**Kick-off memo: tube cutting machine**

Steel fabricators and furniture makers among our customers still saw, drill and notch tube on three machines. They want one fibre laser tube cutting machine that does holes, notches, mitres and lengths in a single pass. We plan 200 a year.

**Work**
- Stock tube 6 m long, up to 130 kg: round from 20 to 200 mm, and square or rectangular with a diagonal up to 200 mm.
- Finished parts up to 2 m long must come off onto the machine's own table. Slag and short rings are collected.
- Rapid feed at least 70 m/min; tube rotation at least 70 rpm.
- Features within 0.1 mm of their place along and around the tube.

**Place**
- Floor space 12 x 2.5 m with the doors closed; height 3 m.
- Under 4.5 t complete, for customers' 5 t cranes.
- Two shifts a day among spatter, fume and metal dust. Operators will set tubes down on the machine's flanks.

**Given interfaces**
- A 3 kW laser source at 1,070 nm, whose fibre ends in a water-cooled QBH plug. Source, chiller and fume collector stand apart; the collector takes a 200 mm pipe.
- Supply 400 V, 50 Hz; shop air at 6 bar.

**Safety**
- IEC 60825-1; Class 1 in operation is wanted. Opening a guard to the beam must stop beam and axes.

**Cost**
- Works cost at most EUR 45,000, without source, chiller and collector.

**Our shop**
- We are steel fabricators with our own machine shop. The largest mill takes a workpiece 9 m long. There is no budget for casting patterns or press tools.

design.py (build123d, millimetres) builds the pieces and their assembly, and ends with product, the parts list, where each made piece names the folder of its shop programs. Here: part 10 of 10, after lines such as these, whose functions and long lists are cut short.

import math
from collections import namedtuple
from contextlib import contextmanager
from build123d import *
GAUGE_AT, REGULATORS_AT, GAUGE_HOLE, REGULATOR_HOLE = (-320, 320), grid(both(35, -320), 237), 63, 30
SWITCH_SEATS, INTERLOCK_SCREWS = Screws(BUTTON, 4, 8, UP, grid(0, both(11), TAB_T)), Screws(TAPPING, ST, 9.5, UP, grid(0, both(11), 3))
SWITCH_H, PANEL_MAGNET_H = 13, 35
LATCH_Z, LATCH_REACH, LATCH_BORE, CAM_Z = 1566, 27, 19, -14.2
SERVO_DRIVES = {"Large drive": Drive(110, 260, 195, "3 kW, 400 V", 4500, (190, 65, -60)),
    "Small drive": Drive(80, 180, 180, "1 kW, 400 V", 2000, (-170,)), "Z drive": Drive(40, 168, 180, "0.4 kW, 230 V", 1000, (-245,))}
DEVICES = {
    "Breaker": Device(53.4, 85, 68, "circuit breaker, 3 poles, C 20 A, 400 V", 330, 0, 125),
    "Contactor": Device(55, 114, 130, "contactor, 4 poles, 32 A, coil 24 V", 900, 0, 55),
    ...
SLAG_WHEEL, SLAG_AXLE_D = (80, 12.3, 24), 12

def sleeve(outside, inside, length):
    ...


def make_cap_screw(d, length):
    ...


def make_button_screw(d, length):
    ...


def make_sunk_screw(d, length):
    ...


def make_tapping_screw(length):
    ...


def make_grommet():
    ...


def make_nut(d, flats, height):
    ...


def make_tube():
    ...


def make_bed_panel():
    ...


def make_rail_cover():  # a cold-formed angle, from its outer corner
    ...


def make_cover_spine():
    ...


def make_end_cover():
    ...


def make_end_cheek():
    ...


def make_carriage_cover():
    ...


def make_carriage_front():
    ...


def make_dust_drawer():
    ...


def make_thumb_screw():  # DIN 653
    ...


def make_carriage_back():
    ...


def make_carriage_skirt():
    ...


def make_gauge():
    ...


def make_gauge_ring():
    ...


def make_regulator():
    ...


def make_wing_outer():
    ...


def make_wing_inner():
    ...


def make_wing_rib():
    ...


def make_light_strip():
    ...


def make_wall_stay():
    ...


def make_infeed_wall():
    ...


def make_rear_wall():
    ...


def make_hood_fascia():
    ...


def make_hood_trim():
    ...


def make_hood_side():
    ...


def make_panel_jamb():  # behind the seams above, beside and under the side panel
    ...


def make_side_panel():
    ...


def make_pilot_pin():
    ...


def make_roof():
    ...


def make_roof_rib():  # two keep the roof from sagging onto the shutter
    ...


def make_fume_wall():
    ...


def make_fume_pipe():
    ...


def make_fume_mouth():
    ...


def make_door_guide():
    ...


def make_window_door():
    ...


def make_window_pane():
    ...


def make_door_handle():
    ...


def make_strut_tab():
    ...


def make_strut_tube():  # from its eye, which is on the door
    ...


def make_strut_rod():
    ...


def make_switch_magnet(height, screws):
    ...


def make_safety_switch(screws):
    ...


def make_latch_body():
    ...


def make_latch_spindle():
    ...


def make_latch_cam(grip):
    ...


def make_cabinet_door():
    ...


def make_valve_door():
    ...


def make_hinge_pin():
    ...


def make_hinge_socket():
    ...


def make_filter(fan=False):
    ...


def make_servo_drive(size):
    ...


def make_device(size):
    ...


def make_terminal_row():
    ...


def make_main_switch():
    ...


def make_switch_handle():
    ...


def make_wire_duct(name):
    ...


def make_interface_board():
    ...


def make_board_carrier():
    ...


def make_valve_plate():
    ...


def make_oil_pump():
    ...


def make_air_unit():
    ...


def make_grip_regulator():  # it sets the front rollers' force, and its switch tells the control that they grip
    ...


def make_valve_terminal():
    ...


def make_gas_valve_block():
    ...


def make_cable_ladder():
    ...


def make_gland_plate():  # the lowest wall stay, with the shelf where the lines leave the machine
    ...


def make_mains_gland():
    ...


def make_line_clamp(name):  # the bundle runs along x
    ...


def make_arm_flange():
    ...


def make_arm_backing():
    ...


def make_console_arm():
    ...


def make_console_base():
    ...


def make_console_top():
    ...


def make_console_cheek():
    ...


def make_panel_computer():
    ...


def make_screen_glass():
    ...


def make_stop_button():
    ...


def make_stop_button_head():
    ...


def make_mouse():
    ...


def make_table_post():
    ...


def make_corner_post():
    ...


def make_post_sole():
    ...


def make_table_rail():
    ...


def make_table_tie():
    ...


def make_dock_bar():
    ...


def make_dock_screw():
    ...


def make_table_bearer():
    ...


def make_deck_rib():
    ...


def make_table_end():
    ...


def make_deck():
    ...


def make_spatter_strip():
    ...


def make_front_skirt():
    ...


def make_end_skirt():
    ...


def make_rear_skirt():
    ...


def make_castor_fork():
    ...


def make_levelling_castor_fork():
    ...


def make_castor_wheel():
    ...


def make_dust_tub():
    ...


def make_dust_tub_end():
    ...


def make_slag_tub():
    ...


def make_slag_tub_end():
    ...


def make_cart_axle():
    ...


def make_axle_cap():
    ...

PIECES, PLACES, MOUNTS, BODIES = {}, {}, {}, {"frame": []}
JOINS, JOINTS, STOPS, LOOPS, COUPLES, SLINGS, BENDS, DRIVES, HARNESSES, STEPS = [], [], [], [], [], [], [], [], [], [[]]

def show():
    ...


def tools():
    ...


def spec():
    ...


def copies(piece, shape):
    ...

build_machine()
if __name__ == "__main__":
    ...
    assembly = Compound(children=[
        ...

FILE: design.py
        *copies("Contactor", make_device(DEVICES["Contactor"])),  # Contactor
        *copies("Control breaker", make_device(DEVICES["Control breaker"])),  # Control breaker
        *copies("Power supply", make_device(DEVICES["Power supply"])),  # Power supply
        *copies("Fuse module", make_device(DEVICES["Fuse module"])),  # Fuse module
        *copies("Safety relay", make_device(DEVICES["Safety relay"])),  # Safety relay
        *copies("Terminal row", make_terminal_row()),  # Terminal row
        *copies("Bus module", make_device(DEVICES["Bus module"])),  # Bus module
        *copies("Head controller", make_device(DEVICES["Head controller"])),  # Head controller
        *copies("Main switch", make_main_switch()),  # Main switch
        *copies("Board carrier", make_board_carrier()),  # Board carrier
        *copies("Interface board", make_interface_board()),  # Interface board
        *copies("Top duct", make_wire_duct("Top duct")),  # Top duct
        *copies("Middle duct", make_wire_duct("Middle duct")),  # Middle duct
        *copies("Bottom duct", make_wire_duct("Bottom duct")),  # Bottom duct
        *copies("Riser duct", make_wire_duct("Riser duct")),  # Riser duct
        *copies("Z drive", make_servo_drive(SERVO_DRIVES["Z drive"])),  # Z drive
        *copies("Small drive", make_servo_drive(SERVO_DRIVES["Small drive"])),  # Small drive
        *copies("Large drive", make_servo_drive(SERVO_DRIVES["Large drive"])),  # Large drive
        *copies("Filter fan", make_filter(True)),  # Filter fan
        *copies("Panel switch", make_safety_switch(INTERLOCK_SCREWS)),  # Panel switch
        *copies("Grommet", make_grommet()),  # Grommet
        *copies("Fume wall", make_fume_wall()),  # Fume wall
        *copies("Fume pipe", make_fume_pipe()),  # Fume pipe
        *copies("Fume mouth", make_fume_mouth()),  # Fume mouth
        *copies("Valve plate", make_valve_plate()),  # Valve plate
        *copies("Oil pump", make_oil_pump()),  # Oil pump
        *copies("Air unit", make_air_unit()),  # Air unit
        *copies("Grip regulator", make_grip_regulator()),  # Grip regulator
        *copies("Valve terminal", make_valve_terminal()),  # Valve terminal
        *copies("Gas valve block", make_gas_valve_block()),  # Gas valve block
        *copies("Wing outer", make_wing_outer()),  # Wing outer
        *copies("Wing rib", make_wing_rib()),  # Wing rib
        *copies("Arm backing", make_arm_backing()),  # Arm backing
        *copies("Wing inner", make_wing_inner()),  # Wing inner
        *copies("Light strip", make_light_strip()),  # Light strip
        *copies("Wall stay", make_wall_stay()),  # Wall stay
        *copies("Cable ladder", make_cable_ladder()),  # Cable ladder
        *copies("Gland plate", make_gland_plate()),  # Gland plate
        *copies("Mains gland", make_mains_gland()),  # Mains gland
        *copies("Line clamp", make_line_clamp("Line clamp")),  # Line clamp
        *copies("Cable clamp", make_line_clamp("Cable clamp")),  # Cable clamp
        *copies("Hood fascia", make_hood_fascia()),  # Hood fascia
        *copies("Hood trim", make_hood_trim()),  # Hood trim
        *copies("Window door", make_window_door()),  # Window door
        *copies("Window pane", make_window_pane()),  # Window pane
        *copies("Door guide", make_door_guide()),  # Door guide
        *copies("Door switch", make_safety_switch(SWITCH_SEATS)),  # Door switch
        *copies("Door magnet", make_switch_magnet(SWITCH_H, SWITCH_SEATS)),  # Door magnet
        *copies("Strut tab", make_strut_tab()),  # Strut tab
        *copies("Strut rod", make_strut_rod()),  # Strut rod
        *copies("Strut tube", make_strut_tube()),  # Strut tube
        *copies("Door handle", make_door_handle()),  # Door handle
        *copies("Carriage cover", make_carriage_cover()),  # Carriage cover
        *copies("Carriage front", make_carriage_front()),  # Carriage front
        *copies("Carriage back", make_carriage_back()),  # Carriage back
        *copies("Carriage skirt", make_carriage_skirt()),  # Carriage skirt
        *copies("Dust drawer", make_dust_drawer()),  # Dust drawer
        *copies("Thumb screw", make_thumb_screw()),  # Thumb screw
        *copies("Gauge", make_gauge()),  # Gauge
        *copies("Gauge ring", make_gauge_ring()),  # Gauge ring
        *copies("Regulator", make_regulator()),  # Regulator
        *copies("Regulator nut", make_nut(REGULATOR_HOLE, 36, 7)),  # Regulator nut
        *copies("Arm flange", make_arm_flange()),  # Arm flange
        *copies("Console arm", make_console_arm()),  # Console arm
        *copies("Console base", make_console_base()),  # Console base
        *copies("Console top", make_console_top()),  # Console top
        *copies("Console cheek", make_console_cheek()),  # Console cheek
        *copies("Stop button", make_stop_button()),  # Stop button
        *copies("Stop button head", make_stop_button_head()),  # Stop button head
        *copies("Stop button nut", sleeve(29, 22, 6)),  # Stop button nut
        *copies("Panel computer", make_panel_computer()),  # Panel computer
        *copies("Screen glass", make_screen_glass()),  # Screen glass
        *copies("Mouse", make_mouse()),  # Mouse
        *copies("Dock bar", make_dock_bar()),  # Dock bar
        *copies("Dock screw", make_dock_screw()),  # Dock screw
        *copies("Table tie", make_table_tie()),  # Table tie
        *copies("Table bearer", make_table_bearer()),  # Table bearer
        *copies("Table post", make_table_post()),  # Table post
        *copies("Post sole", make_post_sole()),  # Post sole
        *copies("Corner post", make_corner_post()),  # Corner post
        *copies("Table rail", make_table_rail()),  # Table rail
        *copies("Deck rib", make_deck_rib()),  # Deck rib
        *copies("Table end", make_table_end()),  # Table end
        *copies("Levelling castor fork", make_levelling_castor_fork()),  # Levelling castor fork
        *copies("Levelling castor wheel", make_castor_wheel()),  # Levelling castor wheel
        *copies("Castor fork", make_castor_fork()),  # Castor fork
        *copies("Castor wheel", make_castor_wheel()),  # Castor wheel
        *copies("Deck", make_deck()),  # Deck
        *copies("Spatter strip", make_spatter_strip()),  # Spatter strip
        *copies("Front skirt", make_front_skirt()),  # Front skirt
        *copies("End skirt", make_end_skirt()),  # End skirt
        *copies("Rear skirt", make_rear_skirt()),  # Rear skirt
        *copies("Bed panel", make_bed_panel()),  # Bed panel
        *copies("Rail cover", make_rail_cover()),  # Rail cover
        *copies("Cover spine", make_cover_spine()),  # Cover spine
        *copies("End cover", make_end_cover()),  # End cover
        *copies("End cheek", make_end_cheek()),  # End cheek
        *copies("Infeed wall", make_infeed_wall()),  # Infeed wall
        *copies("Hood side", make_hood_side()),  # Hood side
        *copies("Panel jamb", make_panel_jamb()),  # Panel jamb
        *copies("Side panel", make_side_panel()),  # Side panel
        *copies("Pilot pin", make_pilot_pin()),  # Pilot pin
        *copies("Panel magnet", make_switch_magnet(PANEL_MAGNET_H, INTERLOCK_SCREWS)),  # Panel magnet
        *copies("Latch body", make_latch_body()),  # Latch body
        *copies("Latch spindle", make_latch_spindle()),  # Latch spindle
        *copies("Latch nut", make_nut(LATCH_BORE, 24, 5)),  # Latch nut
        *copies("Short cam", make_latch_cam(4)),  # Short cam
        *copies("Rear wall", make_rear_wall()),  # Rear wall
        *copies("Cabinet door", make_cabinet_door()),  # Cabinet door
        *copies("Hinge pin", make_hinge_pin()),  # Hinge pin
        *copies("Hinge socket", make_hinge_socket()),  # Hinge socket
        *copies("Deep cam", make_latch_cam(22)),  # Deep cam
        *copies("Outlet filter", make_filter()),  # Outlet filter
        *copies("Switch handle", make_switch_handle()),  # Switch handle
        *copies("Valve door", make_valve_door()),  # Valve door
        *copies("Roof", make_roof()),  # Roof
        *copies("Roof rib", make_roof_rib()),  # Roof rib
        *copies("Dust tub", make_dust_tub()),  # Dust tub
        *copies("Dust tub end", make_dust_tub_end()),  # Dust tub end
        *copies("Castor nut", make_nut(10, 16, 8.4)),  # Castor nut
        *copies("Slag tub", make_slag_tub()),  # Slag tub
        *copies("Slag tub end", make_slag_tub_end()),  # Slag tub end
        *copies("Cart axle", make_cart_axle()),  # Cart axle
        *copies("Cart wheel", sleeve(*SLAG_WHEEL)),  # Cart wheel
        *copies("Axle cap", make_axle_cap()),  # Axle cap
        *copies("Tube", make_tube()),  # Tube
        *copies("Button screw M4x5", make_button_screw(4, 5)),  # Button screw M4x5
        *copies("Button screw M4x8", make_button_screw(4, 8)),  # Button screw M4x8

        *copies("Button screw M4x10", make_button_screw(4, 10)),  # Button screw M4x10
        *copies("Button screw M4x12", make_button_screw(4, 12)),  # Button screw M4x12
        *copies("Button screw M5x8", make_button_screw(5, 8)),  # Button screw M5x8
        *copies("Button screw M5x10", make_button_screw(5, 10)),  # Button screw M5x10
        *copies("Button screw M5x12", make_button_screw(5, 12)),  # Button screw M5x12
        *copies("Button screw M6x10", make_button_screw(6, 10)),  # Button screw M6x10
        *copies("Button screw M6x16", make_button_screw(6, 16)),  # Button screw M6x16
        *copies("Button screw M6x20", make_button_screw(6, 20)),  # Button screw M6x20
        *copies("Cap screw M5x20", make_cap_screw(5, 20)),  # Cap screw M5x20
        *copies("Cap screw M5x30", make_cap_screw(5, 30)),  # Cap screw M5x30
        *copies("Cap screw M6x12", make_cap_screw(6, 12)),  # Cap screw M6x12
        *copies("Cap screw M6x16", make_cap_screw(6, 16)),  # Cap screw M6x16
        *copies("Cap screw M6x20", make_cap_screw(6, 20)),  # Cap screw M6x20
        *copies("Cap screw M6x25", make_cap_screw(6, 25)),  # Cap screw M6x25
        *copies("Cap screw M6x30", make_cap_screw(6, 30)),  # Cap screw M6x30
        *copies("Cap screw M6x50", make_cap_screw(6, 50)),  # Cap screw M6x50
        *copies("Cap screw M6x60", make_cap_screw(6, 60)),  # Cap screw M6x60
        *copies("Cap screw M8x12", make_cap_screw(8, 12)),  # Cap screw M8x12
        *copies("Cap screw M8x20", make_cap_screw(8, 20)),  # Cap screw M8x20
        *copies("Cap screw M8x25", make_cap_screw(8, 25)),  # Cap screw M8x25
        *copies("Cap screw M8x30", make_cap_screw(8, 30)),  # Cap screw M8x30
        *copies("Cap screw M8x35", make_cap_screw(8, 35)),  # Cap screw M8x35
        *copies("Cap screw M8x65", make_cap_screw(8, 65)),  # Cap screw M8x65
        *copies("Cap screw M8x80", make_cap_screw(8, 80)),  # Cap screw M8x80
        *copies("Cap screw M10x40", make_cap_screw(10, 40)),  # Cap screw M10x40
        *copies("Cap screw M10x45", make_cap_screw(10, 45)),  # Cap screw M10x45
        *copies("Cap screw M10x80", make_cap_screw(10, 80)),  # Cap screw M10x80
        *copies("Cap screw M12x40", make_cap_screw(12, 40)),  # Cap screw M12x40
        *copies("Cap screw M12x45", make_cap_screw(12, 45)),  # Cap screw M12x45
        *copies("Cap screw M16x35", make_cap_screw(16, 35)),  # Cap screw M16x35
        *copies("Countersunk screw M8x40", make_sunk_screw(8, 40)),  # Countersunk screw M8x40
        *copies("Tapping screw 4.8x9.5", make_tapping_screw(9.5)),  # Tapping screw 4.8x9.5
        *copies("Tapping screw 4.8x16", make_tapping_screw(16)),  # Tapping screw 4.8x16
        *copies("Tapping screw 4.8x25", make_tapping_screw(25)),  # Tapping screw 4.8x25
    ])
    # Supplies, all from the cabinet:
    #   400 V, 17 A: mains cable, main switch, breaker C 20 and contactor to the Y, W2, W1 and X drives; 230 V from there to the Z drive.
    #   230 V, 3.5 A: control breaker C 6 to the power supply, the panel computer and the oil pump.
    #   24 V, 20 A: power supply and fuse module; 3 A for the controls and gas valves, 2 A for the head controller, 3 A for fan and light,
    #     2 A for the valve terminal's node and sensors, 4 A for the drives and the Z brake; behind the contactor, three of 4 A for valves and wheel motors.
    # Loads and inputs, by harness:
    #   Carriage: Y and W2 motors and encoders on large drives 1 and 2; Y sensor on J5; the loading end's stop button in the safety loop;
    #     the rear grip's contact gauge on the valve terminal.
    #   Front chuck and console: W1 motor and encoder on large drive 3; computer and light; stop button and window switch in the safety loop.
    #   Head: X motor on the small drive; Z motor and brake on the Z drive; X and Z sensors on J6 and J7; focus and gap on the head controller.
    #   Valves: valve terminal on the bus module; oil pump; gas valves on J4; the laser source's power on J3, and its interlock on the safety relay.
    #   Chuck air: the pressure switches of the supply and the front grip on the valve terminal; axes and beam stop if one of the three drops.
    #   Infeed and Outfeed supports: five wheel motors with their encoders, and five reed switches, on the valve terminal.
    #   Side panel interlock: its switch in the safety loop. Cabinet: the safety relay, which stops beam and drives. Cabinet fan: on the terminals.
    product = {"name": "Fibre laser tube cutting machine", "yearly": 200, "pieces": PIECES, "bodies": BODIES, "joins": JOINS, "joints": JOINTS, "stops": STOPS,
        "loops": LOOPS, "couples": COUPLES, "slings": SLINGS, "bends": BENDS, "drives": DRIVES, "harnesses": HARNESSES, "order": STEPS[0],
        "show": show(), "tools": tools(), "spec": spec()}
